We build and service rack servers and need a host bus adapter: a plug-in card that connects a server's PCIe slot to its storage drives.
Today we stock different cards for different drive types, and we want one card for all of them.

1. Run eight lanes of 12 Gb/s SAS, 6 Gb/s SATA or PCIe 4.0 NVMe drives through our existing cable, which has an SFF-8654 8i plug and comes from the front of the server.
2. Fit a PCIe 4.0 x8 low-profile slot: board 1.57 mm thick and at most 68.9 mm high; length at most 167.65 mm from the bracket's outer face; parts at most 14.47 mm in front of the board and 2.67 mm behind it. Slots are 20.32 mm apart. The rear bracket is 18.42 mm wide and 79.2 mm from tongue tip to flange seat.
3. Draw no more than 8 W, all from the slot.
4. Work at full load in 55 °C air at 1 m/s for seven years without upkeep. The air runs from the card's front end to the rear wall, but up to 30° askew in some chassis.
5. Let air out at the rear through at least 300 mm² of openings, none wider than 3.5 mm.
6. Weigh no more than 100 g, and survive 20 g shocks when shipped inside a server.
7. A technician fits the card, or changes to a full-height bracket, with only a screwdriver. Our repair bench must be able to reach every chip without breaking anything.
8. Use the same bare board for a later version with a second drive cable.
9. We need 100,000 a year at a factory cost below $80, with metalwork and fixings below $4 of that.
10. The maker is a circuit assembler with a small press and machine shop. Its saws carry one blade at a time.

---

**What the brief comes down to**

The slot standard fixes the card's edge, height and bracket. That leaves four problems: cooling a hot chip in 14.47 mm, holding the cooler without harming the chip, bringing the cable out, and fastening a bracket with only 2.67 mm behind the board.

Load cases:
- Heat: 5.96 W in all, about 5.2 W of it in the controller, in 55 °C air.
- Shock: 83 g at 20 g gives 0.083 × 9.81 × 20 = 16 N.

**Decisions**

1. **One controller for all drive types.** Separate SAS and NVMe chips would need two coolers and a way to switch the cable between them. One tri-mode chip, 27 mm square, does both jobs. Even if all 5.96 W came at 12 V, that would be 0.5 A, so the slot feeds the card without a power cable.

2. **The cable leaves at the front end, parallel to the board.** An upright connector would have 20.32 − 1.57 − 2.67 = 16.1 mm before the next card's space, for the plug and the cable's bend together. The right-angle receptacle stands 7 mm high with its mouth flush with the board's end. Holes for a second one lie 26.2 mm beside it. The shells are 23.8 mm wide, so 2.4 mm stays between them.

3. **The board's outline follows its three neighbours.**
   - The slot sets the 51.3 mm edge tongue, the 1.9 mm key notch and the 20° bevel.
   - The lower bracket screw sits 9.2 mm above the finger tips, below the board's 12.75 mm waist, so a foot reaches down to 4.5 mm.
   - The far end carries the receptacle and the holes for a second one.
   - The material is eight layers of low-loss FR4-type laminate. The extra connector and header holes are drilled on every board, ready for the later version; the second connector's lanes still have to be wired.

4. **A still heat sink, cut into pins.** A fan is a wearing part, and seven years without upkeep rules it out.
   - Straight ribs are cheaper but block air that arrives 30° askew. Cross cuts 2.25 mm wide open the sides.
   - The cuts cost little surface. Ten ribs have 10 × 2 × 61.5 × 8.5 = 10,455 mm² of side, and 150 pins have 150 × 7.7 × 8.5 = 9,800 mm².
   - After clearing 24 pins for the clamps and two at a corner, 124 remain.
   - The base is 61.5 × 45.2 × 2.5 mm and ends 4 mm short of the receptacle.
   - The pin tips stand 2.2 + 0.25 + 11 = 13.45 mm above the board, which leaves 1 mm for tolerance.

5. **Aluminium 6063 for the sink.** It weighs 30 g. The same shape in copper would weigh 30 × 8.96 / 2.7 = 100 g, the whole card's allowance. Die-casting alloys conduct roughly half as well, and the base has to spread heat from a 20 mm square.

6. **A pad between chip and sink.** A 0.25 mm filled silicone pad at 3 W/mK costs 5.2 × 0.00025 / (3 × 0.0004) = 1.1 K. It needs no dispensing and lifts off for repair.

7. **Four sprung push pins hold the sink.** Glue would stop the bench reaching the chip. Screws and nuts add loose pieces and turning time, against a $4 limit on metalwork and fixings.
   - Each spring is 0.5 mm stainless wire, 4.4 mm outside, with five active coils. Its rate is 70,000 × 0.5⁴ / (8 × 3.9³ × 5) = 1.84 N/mm. Closed from 9.5 to 6 mm it gives 6.5 N, so the sink gets 26 N.
   - The sink's centre is 3.75 mm from the chip's, so under shock it rocks about the pad's edge at 26 × 10 / (0.030 × 9.81 × 13.75) = 64 g.
   - The pins' solid core runs through both 3 mm holes and takes side loads, while only the two barbs flex. Squeezing the barbs frees the pin.

8. **The bracket carries its own threads.** Rivets would rule out a bracket change. A loose M3 nut under the tab would stand 0.86 + 2.4 = 3.26 mm behind the board, over the limit; a thin one, at 2.66 mm, would leave no tolerance.
   - The tabs have collars drawn from the sheet and tapped. Sheet and collar give 1.86 mm, or 3.7 turns, where the bare sheet gives 1.7.
   - M3 × 4 screws end 2.43 mm behind the board. A 5 mm screw would reach 3.43 mm.
   - In a shock square to the board, with the slot holding the card against twisting, the upper tab takes about 16 × 40 / 63 = 10 N, as the card's centre of mass lies about 40 mm up. At the root of its bend that is 10 × 8.97 / 0.80 = 112 MPa, against the roughly 140 MPa at which mild steel yields. A card that bounces can nearly double this, so the tabs must be made wider or of stronger steel before release.

9. **Hexagonal vents.** There are 72 holes, 2.55 mm across flats and 2.8 mm across their rounded corners, with 0.9 mm webs. They open 72 × 5.57 = 400 mm². Round holes with the same webs would open about 8% less. The whole field lies on the parts side of the board, so the board covers none of it.

**How each piece is made at 100,000 a year**

- **Board:** etched, laminated, drilled, plated, routed and bevelled; parts reflowed. Inside corners are round for the router.
- **Bracket:** mild steel strip through a progressive die, tumbled, then nickel plated so that it earths the card. This asks for one thickness, webs no narrower than the sheet, and reliefs beside the bends.
- **Heat sink:** extruded, sawn to length, seats milled, holes drilled, cross-cut, anodised black. The single-blade saw asks for one width and one depth of cut. The cuts stop 0.3 mm above the base, so the blade doesn't score it.
- **Springs:** coiled, ends closed.
- **Pad and three labels:** die-cut with rounded corners.
- **Bought:** controller, receptacle, brass push pins, M3 × 4 screws, small electronics.

**Order of assembly**

1. Solder the controller, receptacle and small parts; inspect and test the board.
2. Click a spring onto each push pin. The barbs are 3.7 mm across and the coil's bore is 3.4 mm, so it stays on.
3. Click the four pins into the sink and stick the pad under it.
4. Set the sink on the chip and press the pins home diagonally, with the board supported.
5. Slide the bracket's tabs under the board and drive the two screws.
6. Test every lane, then stick on the labels.

**Check against the brief**

1. Eight lanes, three drive types, SFF-8654 8i: connector met; lane speeds to be tested.
2. Slot envelope: met as drawn. The board is 68.9 mm high, the standard's own size, so its tolerance must lie wholly below; length 155.6 + 1.9 = 157.5 mm; 13.45 mm in front; 2.43 mm behind, though the screw standard's 0.24 mm length tolerance would use up the rest, so none over 4 mm may be bought. The bracket is 18.42 mm wide and 79.2 mm to its flange seat.
3. Power: 5.96 W by estimate, against 8 W; to be tested.
4. Heat: the chip is estimated at 91 to 104 °C against a 110 °C limit; to be tested, above all with skewed air. No moving part needs upkeep; seven-year life to be tested.
5. Vents: met, 400 mm² and 2.8 mm across.
6. Mass: not shown. The drawn pieces weigh 83 g; the small electronics and the board's copper must be added up against the remaining 17 g. Shock: the clamps have margin, the bracket's tabs not yet; the whole card is to be tested.
7. Screwdriver service: met for fitting the card, with one chassis screw and two bracket screws. Missed so far for the change of bracket, as the full-height one isn't drawn. It needs the same two tabs; its longer face and its flange must be laid out to the slot standard, and the shock sum done again with the flange further from the upper tab. Met for the bench: the sink comes off by squeezing its pins' barbs, and nothing else covers a chip.
8. Shared board: missed so far. The second connector has its holes and place, but its lanes aren't wired. Its eight lanes must be routed to the controller's pads before the first bare boards are ordered, once it's worked out whether this chip, or a sixteen-lane one on the same pads, can drive them; this may cost extra layers.
9. Cost: not costed; quotes must be added up against both the $80 and the $4. The extruded sink, one-piece bracket and bought push pins serve it.
10. Maker's limits: one blade makes every saw cut, but whether the saws can keep up with the yearly number is to be tested, and the press's force checked against the bracket's die. Bare boards, extrusions, springs and finishes must come from outside.

**Weak spots that stay open**

- The sink stands on the chip alone. A push of about 26 × 10 / 24.5 = 11 N on its far end rocks it, so the card must be handled by its edge and bracket, and the sink needs a foot there if a push test harms the chip's joints.
- The barbs catch by 0.35 mm a side when centred, and by an estimated 0.2 mm with play and spring pull. They need a pull test.
- The bracket thread is only 0.6 of a diameter long, so the driver is set to 0.5 N m and stripping must be tested.
- Fourteen single cuts per sink make 1.4 million a year. This is the first place to look if the metalwork runs over its cost.

design.py (build123d, millimetres) builds the pieces and their assembly, and ends with product, the parts list, where each made piece names the folder of its shop programs. Its other words: bodies: what moves as one, the first standing still; joins: how the copies of a body hold; flexible: thin and springy; springs: their two ends; order: each copy with the way it comes from, and how far; show: about six seconds of the product at work; stands: false if it is held, hung or bolted down; mounted: what a wall, door or bench holds; part_of: the larger machine; yearly: how many are made in a year; spec: the ratings, loads, sizes and flows of such a product; tools: tool points with their payload.

FILE: design.py
"""Low-profile PCIe 4.0 x8 tri-mode host bus adapter, lying parts side up."""
from math import cos, radians, sin

from build123d import *


# Board, to PCIe CEM. x from the bracket's end, y from the tips of the fingers.
CARD_L, CARD_H, CARD_T = 155.6, 68.9, 1.57
CARD_R, MASK = 1.3, "#1d5233"
FOOT_Y, WAIST_Y = 4.5, 12.75
FOOT_END, GUARD_FROM, GUARD_TO = 15, 33.35, 41.35
EDGE_FROM, EDGE_TO, EDGE_CORNER = 45, 96.3, 0.5
KEY_X, KEY_W, KEY_DEPTH = 57.15, 1.9, 8.4
BEVEL, BEVEL_DEPTH = 20, 1.3
SCREW_X, SCREW_YS, SCREW_HOLE = 7.5, (9.2, 63.1), 3.2
SPARE_HOLES, SPARE_HOLE = [(4.9, 22.6), (4.9, 55.3), (53.8, 41.3)], 3.2
SLOT_XS, SLOT_Y, SLOT_L, SLOT_W = (15.2, 35.7, 59.3, 104.3, 125.8, 143.8), 15, 2.1, 1
HEADER_Y, HEADER_HOLE = 66.6, 1
BARE_HEADERS = [(59.2, 4, 2.54), (69.9, 4, 2.54), (80.3, 2, 2), (85, 2, 2.54), (96.4, 4, 2.54)]  # first x, pins, pitch
FITTED_HEADERS = [(90.3, 2, 2.54), (112.2, 4, 2.54)]
JUMPER_HOLES = [(13.1, 65.4), (18.2, 65.4)]
PROBE_PEGS = [(19.9, 19.9), (23.7, 19.9)]
EARTH_AT, EARTH_HOLE = (112.4, 16.3), 0.7

# Controller and thermal pad
CHIP_AT, CHIP_WATTS = (101.7, 39.8), 5.2
CHIP_W, CHIP_H, SUBSTRATE_H, BALL_H, BRIM_T, LID_W = 27, 2.2, 1.3, 0.5, 0.4, 21
PAD_W, PAD_T, PAD_R = 20, 0.25, 1

# Heat sink: fins extruded along x, then sawn across into pins.
SINK_AT = (74.7, 17.9)
BASE_T, FIN_H = 2.5, 8.5
ROWS, ROW_PITCH, FIN_ROOT, FIN_TIP = 10, 4.8, 2, 1.7
COLUMNS, COLUMN_PITCH, FIN_L, STUB_H = 15, 4.25, 2, 0.3
KERF = COLUMN_PITCH - FIN_L
SINK_L = (COLUMNS - 1) * COLUMN_PITCH + FIN_L
SINK_W = (ROWS - 1) * ROW_PITCH + FIN_ROOT
CLEARED = [(1, 0, 3, 2), (9, 0, 3, 2), (1, 7, 3, 2), (9, 7, 3, 2), (0, 9, 2, 1)]  # first column and row, columns, rows

# Push pins and their springs. Board and sink have the same hole.
PIN_SQUARE, PIN_HOLE = 33.5, 3
PINS = [(CHIP_AT[0] + i * PIN_SQUARE / 2, CHIP_AT[1] + j * PIN_SQUARE / 2) for j in (-1, 1) for i in (-1, 1)]
SINK_HOLES = [(x - SINK_AT[0], y - SINK_AT[1]) for x, y in PINS]
HEAD_D, HEAD_T = 5, 1.2
SHANK_D, CORE_T = PIN_HOLE - 0.1, 0.9
BARB_D, BARB_W, BARB_L, BARB_LAND, TIP_D = 3.7, 1.2, 1.8, 0.4, 2.4
SLIT_W, SLIT_L = 0.55, 12.5
SPRING_D, WIRE_D, SPRING_L, SPRING_COILS = 4.4, 0.5, 6, 5
SPRING_FREE = 9.5
PIN_GRIP = CARD_T + CHIP_H + PAD_T + BASE_T + SPRING_L

# Drive receptacle, SFF-8654 8i right angle. Distances are from its mouth at the board's end.
PORT_Y, SPARE_PORT_Y = 54, 27.8
SHELL_W, SHELL_H, SHELL_L, SHELL_T, CHEEK_L = 23.8, 5.4, 5.6, 0.25, 9
HOOD_W, HOOD_H, STRAP_W, STRAP_END = 10.7, 7, 10, 10
WINDOW_BACK, WINDOW_L, WINDOW_W, WINDOW_PITCH = 2, 1.4, 2.2, 5.6
CREASE_BACK, CREASE_L, CREASE_W, CREASE_PITCH = 2.9, 3.2, 0.6, 17.4
STAKE_BACK, STAKE_W, STAKE_PITCH = 8.8, 0.7, 6.1
HOUSING_W, HOUSING_H, HOUSING_BACK = SHELL_W - 2 * SHELL_T, 4.6, 15.4
NOSE_BACK, NOSE_Z, NOSE_H, MOUTH_W, MOUTH_H, MOUTH_DEPTH = 1.2, 2.7, 3.4, 22.3, 1.2, 5.5
CONTACTS, CONTACT_PITCH, CONTACT_W, CONTACT_T, TAIL_BACKS = 37, 0.6, 0.35, 0.2, (14.4, 12.2)
LEGS = [(-back, side * (SHELL_W - SHELL_T) / 2) for back in (1.5, 4.5) for side in (-1, 1)]
PEGS = [(-9.8, side * 11) for side in (-1, 1)]
LEG_W, LEG_HOLE, LEG_L, PEG_D, PEG_HOLE = 0.7, 0.9, 2.2, 1.1, 1.2

# Bracket, PCIe low profile. x across it, y as on the board, z inward from its outer face.
SHEET, BEND_R = 0.86, 0.5
BRACKET_L, BRACKET_W, BRACKET_X, FLANGE_Y = 79.2, 18.42, -1.9, 68
CARD_FACE = 2.84  # from the bracket's edge to the board's parts side
TONGUE_W, TONGUE_L, TONGUE_R, KINK_L, KINK = 10.2, 7.7, 1.3, 4, 5
FLANGE_L, FLANGE_SHIFT, FLANGE_STEP, FLANGE_R = 11.84, 3.17, 1, 1.5
NOTCH_W, NOTCH_OUT, NOTCH_X = 4.42, 6.35, -7.9
DIMPLE_X, DIMPLE_OUT, DIMPLE_D, DIMPLE_H = 3, 8.9, 0.9, 0.3
LIP_H, LIP_R, TOP_LIP = 3.6, 0.8, (7.6, 62.2)
RELIEF_W, RELIEF_DEPTH = 1.2, 0.45
TAB_W, TAB_END, TAB_R, THREAD, COLLAR_H = 6.5, 3.4, 2, 3, 1
VENT_AF, VENT_R, VENT_PITCH, VENT_ROW_PITCH, VENT_ROWS, VENT_COUNT, VENT_FIRST = 2.55, 0.45, 3.45, 3, 4, 18, 1.8
SCREW_L = 4

TIP_Y = FLANGE_Y - BRACKET_L
SHOULDER_Y = TIP_Y + TONGUE_L + (BRACKET_W - TONGUE_W) / 2
LIP_ROOT = BRACKET_W / 2 - SHEET - BEND_R
TAB_ROOT = BRACKET_W / 2 - CARD_FACE + CARD_T - BEND_R
TAB_HOLE = SCREW_X - BRACKET_X - SHEET - BEND_R
LOW_LIP = (SCREW_YS[0] + TAB_W / 2 + RELIEF_W, SCREW_YS[1] - TAB_W / 2 - RELIEF_W)
VENTS = [((row - (VENT_ROWS - 1) / 2) * VENT_ROW_PITCH, VENT_FIRST + (k + row % 2 / 2) * VENT_PITCH)
         for row in range(VENT_ROWS) for k in range(VENT_COUNT)]

# Labels, without their print
LABEL_T, LABEL_R = 0.1, 0.6
MARK_AT, MARK_W = (20.4, 56.5), 6.2
SERIAL_AT, SERIAL_W = (92.4, 8.9), 5.6
TAG_BACK, TAG_L, TAG_W = 12.5, 4.2, 10.2

# Heights above the floor
CARD_Z = SCREW_L - CARD_T
TOP_Z = CARD_Z + CARD_T
SINK_Z = TOP_Z + CHIP_H + PAD_T
BRACKET_Z = TOP_Z - CARD_FACE + BRACKET_W / 2

ON = (Align.CENTER, Align.CENTER, Align.MIN)
FROM_ROOT = (Align.CENTER, Align.MIN)


def rounded(corners):
    """A face from its corners, each (x, y) or (x, y, radius)."""
    with BuildSketch() as sketch:
        Polygon(*[c[:2] for c in corners], align=None)
        for x, y, radius in (c for c in corners if len(c) == 3):
            fillet(sketch.vertices().sort_by_distance((x, y, 0))[0], radius)
    return sketch.sketch


def card_outline():
    with BuildSketch() as outline:
        r, c = CARD_R, EDGE_CORNER
        add(rounded([(0, FOOT_Y, r), (FOOT_END, FOOT_Y, r), (FOOT_END, WAIST_Y, r), (GUARD_FROM, WAIST_Y, r),
                     (GUARD_FROM, FOOT_Y, r), (GUARD_TO, FOOT_Y, r), (GUARD_TO, WAIST_Y - 2 * r), (EDGE_FROM, WAIST_Y - 2 * r),
                     (EDGE_FROM, c), (EDGE_FROM + c, 0), (EDGE_TO - c, 0), (EDGE_TO, c), (EDGE_TO, WAIST_Y, r),
                     (CARD_L, WAIST_Y, r), (CARD_L, CARD_H, r), (0, CARD_H, r)]))
        with Locations(((GUARD_TO + EDGE_FROM) / 2, (FOOT_Y + WAIST_Y) / 2)):
            SlotOverall(WAIST_Y - FOOT_Y, EDGE_FROM - GUARD_TO, rotation=90, mode=Mode.SUBTRACT)
        with Locations((KEY_X, 0)):  # key notch and its lead-in
            SlotOverall(2 * KEY_DEPTH, KEY_W, rotation=90, mode=Mode.SUBTRACT)
            RegularPolygon(KEY_W / 2 + c, 4, mode=Mode.SUBTRACT)
    return outline.sketch


def make_board():
    ports = [(CARD_L, y) for y in (PORT_Y, SPARE_PORT_Y)]
    headers = [(x + k * pitch, HEADER_Y) for x, pins, pitch in BARE_HEADERS + FITTED_HEADERS for k in range(pins)]
    with BuildPart() as board:
        with BuildSketch():
            add(card_outline())
            for places, d in [([(SCREW_X, y) for y in SCREW_YS], SCREW_HOLE), (SPARE_HOLES, SPARE_HOLE), (PINS, PIN_HOLE),
                              (headers + JUMPER_HOLES + PROBE_PEGS, HEADER_HOLE), ([EARTH_AT], EARTH_HOLE)]:
                with Locations(*places):
                    Circle(d / 2, mode=Mode.SUBTRACT)
            for places, d in [(LEGS, LEG_HOLE), (PEGS, PEG_HOLE)]:
                with Locations(*ports), Locations(*places):
                    Circle(d / 2, mode=Mode.SUBTRACT)
            with Locations(*[(x, SLOT_Y) for x in SLOT_XS]):
                SlotOverall(SLOT_L, SLOT_W, mode=Mode.SUBTRACT)
        extrude(amount=CARD_T)
        with BuildSketch(Plane.YZ):  # the bevel of the card edge
            with Locations((BEVEL_DEPTH, 0)):
                Rectangle(CARD_L, CARD_T, rotation=-BEVEL, align=(Align.CENTER, Align.MAX))
            mirror(about=Plane.XZ.offset(-CARD_T / 2))
        extrude(amount=CARD_L, mode=Mode.SUBTRACT)
    return board.part


def sink_section():
    """The corners of the extrusion, as (y, z)."""
    taper, top = (FIN_ROOT - FIN_TIP) / 2, BASE_T + FIN_H
    fin = [(FIN_ROOT, BASE_T), (FIN_ROOT - taper, top), (taper, top), (0, BASE_T)]
    return [(0, 0), (SINK_W, 0)] + [(row * ROW_PITCH + y, z) for row in reversed(range(ROWS)) for y, z in fin]


def sink_seats():
    """Where the fins are milled away, as (x, y, length, width)."""
    gap = ROW_PITCH - FIN_ROOT
    return [(column * COLUMN_PITCH - KERF, row * ROW_PITCH - gap, columns * COLUMN_PITCH + KERF, rows * ROW_PITCH + gap)
            for column, row, columns, rows in CLEARED]


def make_heat_sink():
    with BuildPart() as sink:
        with BuildSketch(Plane.YZ):
            Polygon(*sink_section(), align=None)
        extrude(amount=SINK_L)
        with BuildSketch(Plane.XY.offset(BASE_T + STUB_H)):  # cross cuts
            with Locations((SINK_L / 2, SINK_W / 2)), GridLocations(COLUMN_PITCH, 0, COLUMNS - 1, 1):
                Rectangle(KERF, SINK_W)
        extrude(amount=FIN_H, mode=Mode.SUBTRACT)
        with BuildSketch(Plane.XY.offset(BASE_T)):  # seats of the springs
            for x, y, length, width in sink_seats():
                with Locations((x, y)):
                    Rectangle(length, width, align=Align.MIN)
        extrude(amount=FIN_H, mode=Mode.SUBTRACT)
        with Locations(*SINK_HOLES):
            Hole(PIN_HOLE / 2)
    return sink.part


def face_corners():
    """The bracket's flat middle, as far as the roots of its bends."""
    edge, tongue, r = BRACKET_W / 2, TONGUE_W / 2, SHEET / 2
    low, high, top = TAB_ROOT - RELIEF_DEPTH, RELIEF_DEPTH - LIP_ROOT, FLANGE_Y - BEND_R
    (a, b), (c, d) = [(y - TAB_W / 2, y + TAB_W / 2) for y in SCREW_YS]
    e, f = TOP_LIP
    taper = [(tongue, TIP_Y + KINK_L), (tongue, TIP_Y + TONGUE_L, r), (edge, SHOULDER_Y)]
    return taper + [
        (edge, a - RELIEF_W), (low, a - RELIEF_W, r), (low, a, r), (TAB_ROOT, a), (TAB_ROOT, b),
        (low, b, r), (low, LOW_LIP[0], r), (LIP_ROOT, LOW_LIP[0]), (LIP_ROOT, LOW_LIP[1]), (low, LOW_LIP[1], r),
        (low, c, r), (TAB_ROOT, c), (TAB_ROOT, d), (edge - FLANGE_SHIFT, d, r), (edge - FLANGE_SHIFT, top), (-edge, top),
        (-edge, f + RELIEF_W, r), (high, f + RELIEF_W, r), (high, f, r), (-LIP_ROOT, f), (-LIP_ROOT, e),
        (high, e, r), (high, e - RELIEF_W, r), (-edge, e - RELIEF_W)] + [(-x, *rest) for x, *rest in reversed(taper)]


def leaves():
    """What is bent from the face: name -> (root with y outward, angle, corners beyond the bend)."""
    def strip(width, length, r):
        return [(width / 2, 0), (width / 2, length, r), (-width / 2, length, r), (-width / 2, 0)]

    edge, lip, r = BRACKET_W / 2, LIP_H - SHEET - BEND_R, SHEET / 2
    near, far = edge - FLANGE_SHIFT, -edge - FLANGE_SHIFT
    end, step, a, b = (out - BEND_R for out in (FLANGE_L, FLANGE_STEP, NOTCH_OUT - NOTCH_W / 2, NOTCH_OUT + NOTCH_W / 2))
    floor, round_end = NOTCH_X + NOTCH_W / 2, NOTCH_W / 2 - 0.01
    flange = [(near, 0), (near, end, FLANGE_R), (far, end, FLANGE_R), (far, b, r), (floor, b, round_end), (floor, a, round_end),
              (far, a, FLANGE_R), (far, step, FLANGE_R), (-edge, step, r), (-edge, 0)]
    tab = strip(TAB_W, TAB_HOLE + TAB_END, TAB_R)
    return {
        "tip": (Location((0, TIP_Y + KINK_L), 180), -KINK, strip(TONGUE_W, KINK_L - radians(KINK) * (BEND_R + SHEET), TONGUE_R)),
        "tab 1": (Location((TAB_ROOT, SCREW_YS[0]), -90), 90, tab),
        "low lip": (Location((LIP_ROOT, sum(LOW_LIP) / 2), -90), 90, strip(LOW_LIP[1] - LOW_LIP[0], lip, LIP_R)),
        "tab 2": (Location((TAB_ROOT, SCREW_YS[1]), -90), 90, tab),
        "flange": (Location((0, FLANGE_Y - BEND_R)), -90, flange),
        "top lip": (Location((-LIP_ROOT, sum(TOP_LIP) / 2), 90), 90, strip(TOP_LIP[1] - TOP_LIP[0], lip, LIP_R)),
    }


def vent_corners():
    reach = VENT_AF / 2 / cos(radians(30))
    return [(reach * cos(radians(a)), reach * sin(radians(a)), VENT_R) for a in range(0, 360, 60)]


def make_bracket():
    with BuildPart() as bracket:
        with BuildSketch():
            add(rounded(face_corners()))
        extrude(amount=SHEET)
        planes = {}
        for name, (root, angle, corners) in leaves().items():
            centre = SHEET + BEND_R if angle > 0 else -BEND_R
            with BuildSketch(Plane(root * Rot(90, 0, 0))):
                with Locations((corners[-1][0], 0)):
                    Rectangle(corners[0][0] - corners[-1][0], SHEET, align=Align.MIN)
            revolve(axis=Axis((0, 0, centre), (angle, 0, 0)).located(root), revolution_arc=abs(angle))
            planes[name] = Plane(root * Pos(0, 0, centre) * Rot(angle, 0, 0) * Pos(0, 0, -centre))
            with BuildSketch(planes[name]):
                add(rounded(corners))
            extrude(amount=SHEET, dir=planes[name].z_dir)
        with Locations(planes["tab 1"], planes["tab 2"]), Locations((0, TAB_HOLE, -COLLAR_H)):  # tapped collars
            Cylinder((THREAD + SHEET) / 2, COLLAR_H, align=ON)
            Cylinder(THREAD / 2, COLLAR_H + SHEET, align=ON, mode=Mode.SUBTRACT)
        for z, mode in ((SHEET, Mode.ADD), (0, Mode.SUBTRACT)):  # dimple in the flange
            with Locations(planes["flange"]), Locations((DIMPLE_X, DIMPLE_OUT - BEND_R, z)):
                Cone(DIMPLE_D / 2 + DIMPLE_H, DIMPLE_D / 2, DIMPLE_H, align=ON, mode=mode)
        vent = rounded(vent_corners())
        with BuildSketch(), Locations(*VENTS):
            add(vent)
        extrude(amount=SHEET, mode=Mode.SUBTRACT)
    return bracket.part


def make_spring():
    with BuildPart() as spring:  # the room that the fitted coil takes
        Cylinder(SPRING_D / 2, SPRING_L, align=ON)
        Hole(SPRING_D / 2 - WIRE_D)
    return spring.part


def die_cut(length, width, radius, thickness):
    with BuildPart() as piece:
        with BuildSketch():
            RectangleRounded(length, width, radius)
        extrude(amount=thickness)
    return piece.part


def make_thermal_pad():
    return die_cut(PAD_W, PAD_W, PAD_R, PAD_T)


def make_mark_label():
    return die_cut(MARK_W, MARK_W, LABEL_R, LABEL_T)


def make_serial_label():
    return die_cut(SERIAL_W, SERIAL_W, LABEL_R, LABEL_T)


def make_port_tag():
    return die_cut(TAG_L, TAG_W, LABEL_R, LABEL_T)


def make_push_pin():
    """A solid stem with a sprung barb on each side. z = 0 is the barbs' step, which bears under the board."""
    with BuildPart() as pin:
        with BuildSketch(Plane.XZ):
            Polygon((0, -BARB_L), (TIP_D / 2, -BARB_L), (BARB_D / 2, -BARB_LAND), (BARB_D / 2, 0), (SHANK_D / 2, 0),
                    (SHANK_D / 2, PIN_GRIP), (HEAD_D / 2, PIN_GRIP), (HEAD_D / 2, PIN_GRIP + HEAD_T), (0, PIN_GRIP + HEAD_T), align=None)
        revolve(axis=Axis.Z)
        chamfer(pin.edges().group_by(Axis.Z)[-1], 0.2)
        with BuildSketch():
            Circle(HEAD_D / 2)
            Circle(SHANK_D / 2, mode=Mode.SUBTRACT)
            Rectangle(HEAD_D, BARB_W, mode=Mode.SUBTRACT)
        extrude(amount=-BARB_L, mode=Mode.SUBTRACT)
        with Locations((0, 0, -BARB_L)), GridLocations(CORE_T + SLIT_W, 0, 2, 1):
            Box(SLIT_W, BARB_D, SLIT_L, align=ON, mode=Mode.SUBTRACT)
    return pin.part


def make_controller():
    with BuildPart() as chip:
        Box(CHIP_W - 1, CHIP_W - 1, BALL_H, align=ON)  # the field of balls
        with Locations((0, 0, BALL_H)):
            Box(CHIP_W, CHIP_W, SUBSTRATE_H - BALL_H, align=ON)
        with Locations((0, 0, SUBSTRATE_H)):  # hat-shaped lid
            Box(CHIP_W - 1, CHIP_W - 1, BRIM_T, align=ON)
            Box(LID_W, LID_W, CHIP_H - SUBSTRATE_H, align=ON)
    return chip.part


def make_port_housing():
    with BuildPart() as housing:
        with Locations((-HOUSING_BACK, 0)):
            Box(HOUSING_BACK - SHELL_L, HOUSING_W, HOUSING_H, align=(Align.MIN, Align.CENTER, Align.MIN))
        with BuildSketch(Plane.YZ.offset(-NOSE_BACK)), Locations((0, NOSE_Z)):
            Rectangle(HOUSING_W, NOSE_H)
        extrude(amount=NOSE_BACK - SHELL_L)
        with BuildSketch(Plane.YZ.offset(-NOSE_BACK)), Locations((0, NOSE_Z)):  # slot for the plug's paddle card
            Rectangle(MOUTH_W, MOUTH_H)
        extrude(amount=-MOUTH_DEPTH, mode=Mode.SUBTRACT)
        chamfer(housing.faces().sort_by(Axis.X)[-1].inner_wires()[0].edges(), 0.3)
        with BuildSketch(Plane.YZ.offset(-NOSE_BACK - MOUTH_DEPTH)), Locations((0, NOSE_Z)):  # two rows of contacts
            with GridLocations(CONTACT_PITCH, MOUTH_H - CONTACT_T, CONTACTS, 2):
                Rectangle(CONTACT_W, CONTACT_T)
        extrude(amount=MOUTH_DEPTH - 1)
        with BuildSketch(), Locations(*PEGS):
            Circle(PEG_D / 2)
        extrude(amount=-LEG_L)
    return housing.part

def make_port_shell():
    with BuildPart() as shell:
        for wall, mode in ((0, Mode.ADD), (SHELL_T, Mode.SUBTRACT)):
            with BuildSketch(Plane.YZ) as section:
                Rectangle(SHELL_W - 2 * wall, SHELL_H - wall, align=FROM_ROOT)
                Rectangle(HOOD_W - 2 * wall, HOOD_H - wall, align=FROM_ROOT)
                fillet([v for v in section.vertices() if v.Y > 0], 2 * SHELL_T - wall)
            extrude(amount=-SHELL_L, mode=mode)
        with Locations((-SHELL_L, 0)), GridLocations(0, SHELL_W - SHELL_T, 1, 2):  # cheeks beside the housing
            Box(CHEEK_L - SHELL_L, SHELL_T, HOUSING_H, align=(Align.MAX, Align.CENTER, Align.MIN))
        with BuildSketch(Plane.XZ):  # strap from the hood down onto the housing
            back, t = -SHELL_L - 3 * SHELL_T, SHELL_T
            add(rounded([(-SHELL_L, HOOD_H), (back, HOOD_H, 2 * t), (back, HOUSING_H + t, t), (-STRAP_END, HOUSING_H + t), (-STRAP_END, HOUSING_H),
                         (back + t, HOUSING_H, 2 * t), (back + t, HOOD_H - t, t), (-SHELL_L, HOOD_H - t)]))
        extrude(amount=STRAP_W / 2 - SHELL_T, both=True)
        with Locations((-WINDOW_BACK, 0, HOOD_H)), GridLocations(0, WINDOW_PITCH, 1, 2):  # windows for the plug's latch
            Box(WINDOW_L, WINDOW_W, 2 * SHELL_T, mode=Mode.SUBTRACT)
        with Locations((-STAKE_BACK, 0, HOUSING_H)), GridLocations(0, STAKE_PITCH, 1, 2):
            Box(STAKE_W, STAKE_W, SHELL_T, align=ON, mode=Mode.SUBTRACT)
        with Locations((-CREASE_BACK, 0, SHELL_H)), GridLocations(0, CREASE_PITCH, 1, 2):
            Box(CREASE_W, CREASE_L, SHELL_T, mode=Mode.SUBTRACT)
        with BuildSketch(), Locations(*LEGS):
            Rectangle(LEG_W, SHELL_T)
        extrude(amount=-LEG_L)
    return shell.part

def make_screw():
    """ISO 7045 M3 pan head."""
    with BuildPart() as screw:
        Cylinder(2.8, 2.4, align=ON)
        fillet(screw.edges().group_by(Axis.Z)[-1], 1.4)
        with Locations((0, 0, -SCREW_L)):
            Cylinder(THREAD / 2, SCREW_L, align=ON)
        with BuildSketch(Plane.XY.offset(2.4)):
            Rectangle(3, 0.7)
            Rectangle(0.7, 3)
        extrude(amount=-1.5, mode=Mode.SUBTRACT)
    return screw.part


if __name__ == "__main__":
    spring, pin, screw = make_spring(), make_push_pin(), make_screw()
    assembly = Compound(children=[
        Pos(0, 0, CARD_Z) * make_board(),  # Board-1
        Location((BRACKET_X, 0, BRACKET_Z), (0, 90, 0)) * make_bracket(),  # Bracket-1
        *[Pos(SCREW_X, y, TOP_Z) * screw for y in SCREW_YS],  # Screw
        Pos(*CHIP_AT, TOP_Z) * make_controller(),  # Controller-1
        Pos(*CHIP_AT, TOP_Z + CHIP_H) * make_thermal_pad(),  # Thermal pad-1
        Pos(*SINK_AT, SINK_Z) * make_heat_sink(),  # Heat sink-1
        *[Pos(x, y, SINK_Z + BASE_T) * spring for x, y in PINS],  # Spring
        *[Pos(x, y, CARD_Z) * pin for x, y in PINS],  # Push pin
        Pos(CARD_L, PORT_Y, TOP_Z) * make_port_housing(),  # Port housing-1
        Pos(CARD_L, PORT_Y, TOP_Z) * make_port_shell(),  # Port shell-1
        Pos(CARD_L - TAG_BACK, PORT_Y, TOP_Z + HOUSING_H) * make_port_tag(),  # Port tag-1
        Pos(*MARK_AT, TOP_Z) * make_mark_label(),  # Mark label-1
        Pos(*SERIAL_AT, TOP_Z) * make_serial_label(),  # Serial label-1
    ])

PORT = "SFF-8654 8i right-angle receptacle, 74 contacts at 0.6"
SPRINGS, PUSH_PINS = ([f"{name}-{k + 1}" for k in range(len(PINS))] for name in ("Spring", "Push pin"))
product = {
    "name": "Low-profile PCIe 4.0 x8 tri-mode host bus adapter",
    "yearly": 100000,
    "part_of": "server",
    "pieces": {
        "Board": {"folder": "board", "material": "FR4", "finish": f"{MASK} plastic"},  # a low-loss glass laminate under green mask
        "Bracket": {"folder": "bracket", "material": "steel DC01", "finish": "nickel"},
        "Heat sink": {"folder": "heat_sink", "material": "aluminium 6063-T6", "finish": "black anodised"},
        # Ceramic-filled, 3 W/mK; the springs squeeze it by about a tenth, which isn't drawn
        "Thermal pad": {"folder": "thermal_pad", "material": "silicone", "finish": "grey rubber"},
        "Spring": {"folder": "spring", "material": "stainless steel 304", "finish": "stainless steel"},
        "Mark label": {"folder": "mark_label", "material": "PET", "finish": "white plastic"},
        "Serial label": {"folder": "serial_label", "material": "PET", "finish": "white plastic"},
        "Port tag": {"folder": "port_tag", "material": "PET", "finish": "white plastic"},
        "Screw": {"bought": f"ISO7045 M{THREAD}x{SCREW_L}"},
        # Only its two barbs flex
        "Push pin": {"bought": f"heat sink push pin, brass, solid stem with two barbs, for a {PIN_HOLE} mm hole", "material": "brass",
                     "finish": "brass", "grams": 0.8, "flexible": True},
        "Controller": {"bought": f"tri-mode I/O controller chip, BGA {CHIP_W} x {CHIP_W}, {CHIP_WATTS} W", "finish": "nickel", "grams": 6},
        # One bought receptacle, drawn as its housing and its shell
        "Port housing": {"bought": PORT, "material": "LCP", "finish": "#3c3c42 plastic", "grams": 2},
        "Port shell": {"bought": PORT, "material": "steel", "finish": "nickel", "grams": 0.7},
    },
    "bodies": {"card": ["Board-1"]},  # the sink can lift and rock against its springs
    # The housing is soldered by its contacts' tails, which aren't drawn; the pad sticks by its own tack
    "joins": [["Controller-1", "Board-1", "solder"], ["Port housing-1", "Board-1", "solder"], ["Port shell-1", "Board-1", "solder"],
              ["Thermal pad-1", "Heat sink-1", "glue"], ["Mark label-1", "Board-1", "glue"], ["Serial label-1", "Board-1", "glue"],
              ["Port tag-1", "Port housing-1", "glue"], *[[pin, "Board-1", "snap"] for pin in PUSH_PINS]],
    # Each presses the sink's base down and its pin's head up
    "springs": [{"copy": copy, "from": ["card", [x, y, SINK_Z + BASE_T]], "to": ["card", [x, y, SINK_Z + BASE_T + SPRING_L]]}
                for copy, (x, y) in zip(SPRINGS, PINS)],
    "order": [
        {"put": ["Board-1"]},
        {"put": ["Controller-1"], "from": [0, 0, 1], "travel": 10},
        {"put": ["Port housing-1", "Port shell-1"], "from": [0, 0, 1], "travel": 10},
        *[{"group": f"sprung {pin}", "steps": [{"put": [pin]}, {"put": [spring], "from": [0, 0, -1], "travel": 20}]}
          for pin, spring in zip(PUSH_PINS, SPRINGS)],
        {"group": "cooler", "steps": [{"put": ["Heat sink-1"]},
                                      *[{"put": [f"@sprung {pin}"], "from": [0, 0, 1], "travel": 25} for pin in PUSH_PINS],
                                      {"put": ["Thermal pad-1"], "from": [0, 0, -1], "travel": 10}]},
        {"put": ["@cooler"], "from": [0, 0, 1], "travel": 20},
        {"put": ["Bracket-1"], "from": [-1, 0, 0], "travel": 20},
        {"put": ["Screw-1", "Screw-2"], "from": [0, 0, 1], "travel": 25},
        {"put": ["Mark label-1", "Serial label-1", "Port tag-1"], "from": [0, 0, 1], "travel": 25},
    ],
    "show": [{"light": True, "seconds": 1}, {"light": False, "seconds": 1}] * 3,
    "stands": False,
    "mounted": ["Bracket-1"],  # the slot holds the board's edge as well
    "spec": {
        "mates": [["Board-1", "PCIe card"], ["Bracket-1", "PCIe bracket"]],
        "swap": {"pull": [0, 1, 0], "grip": "Board-1", "tools": True},
        "air": {"in": [1, 0, 0], "watts": 5.96, "rise": 10, "inlet": 55, "m_s": 1},
        "volts": 12, "watts": 5.96, "grams": 83,  # the slot's 3.3 V is used as well
    },
}
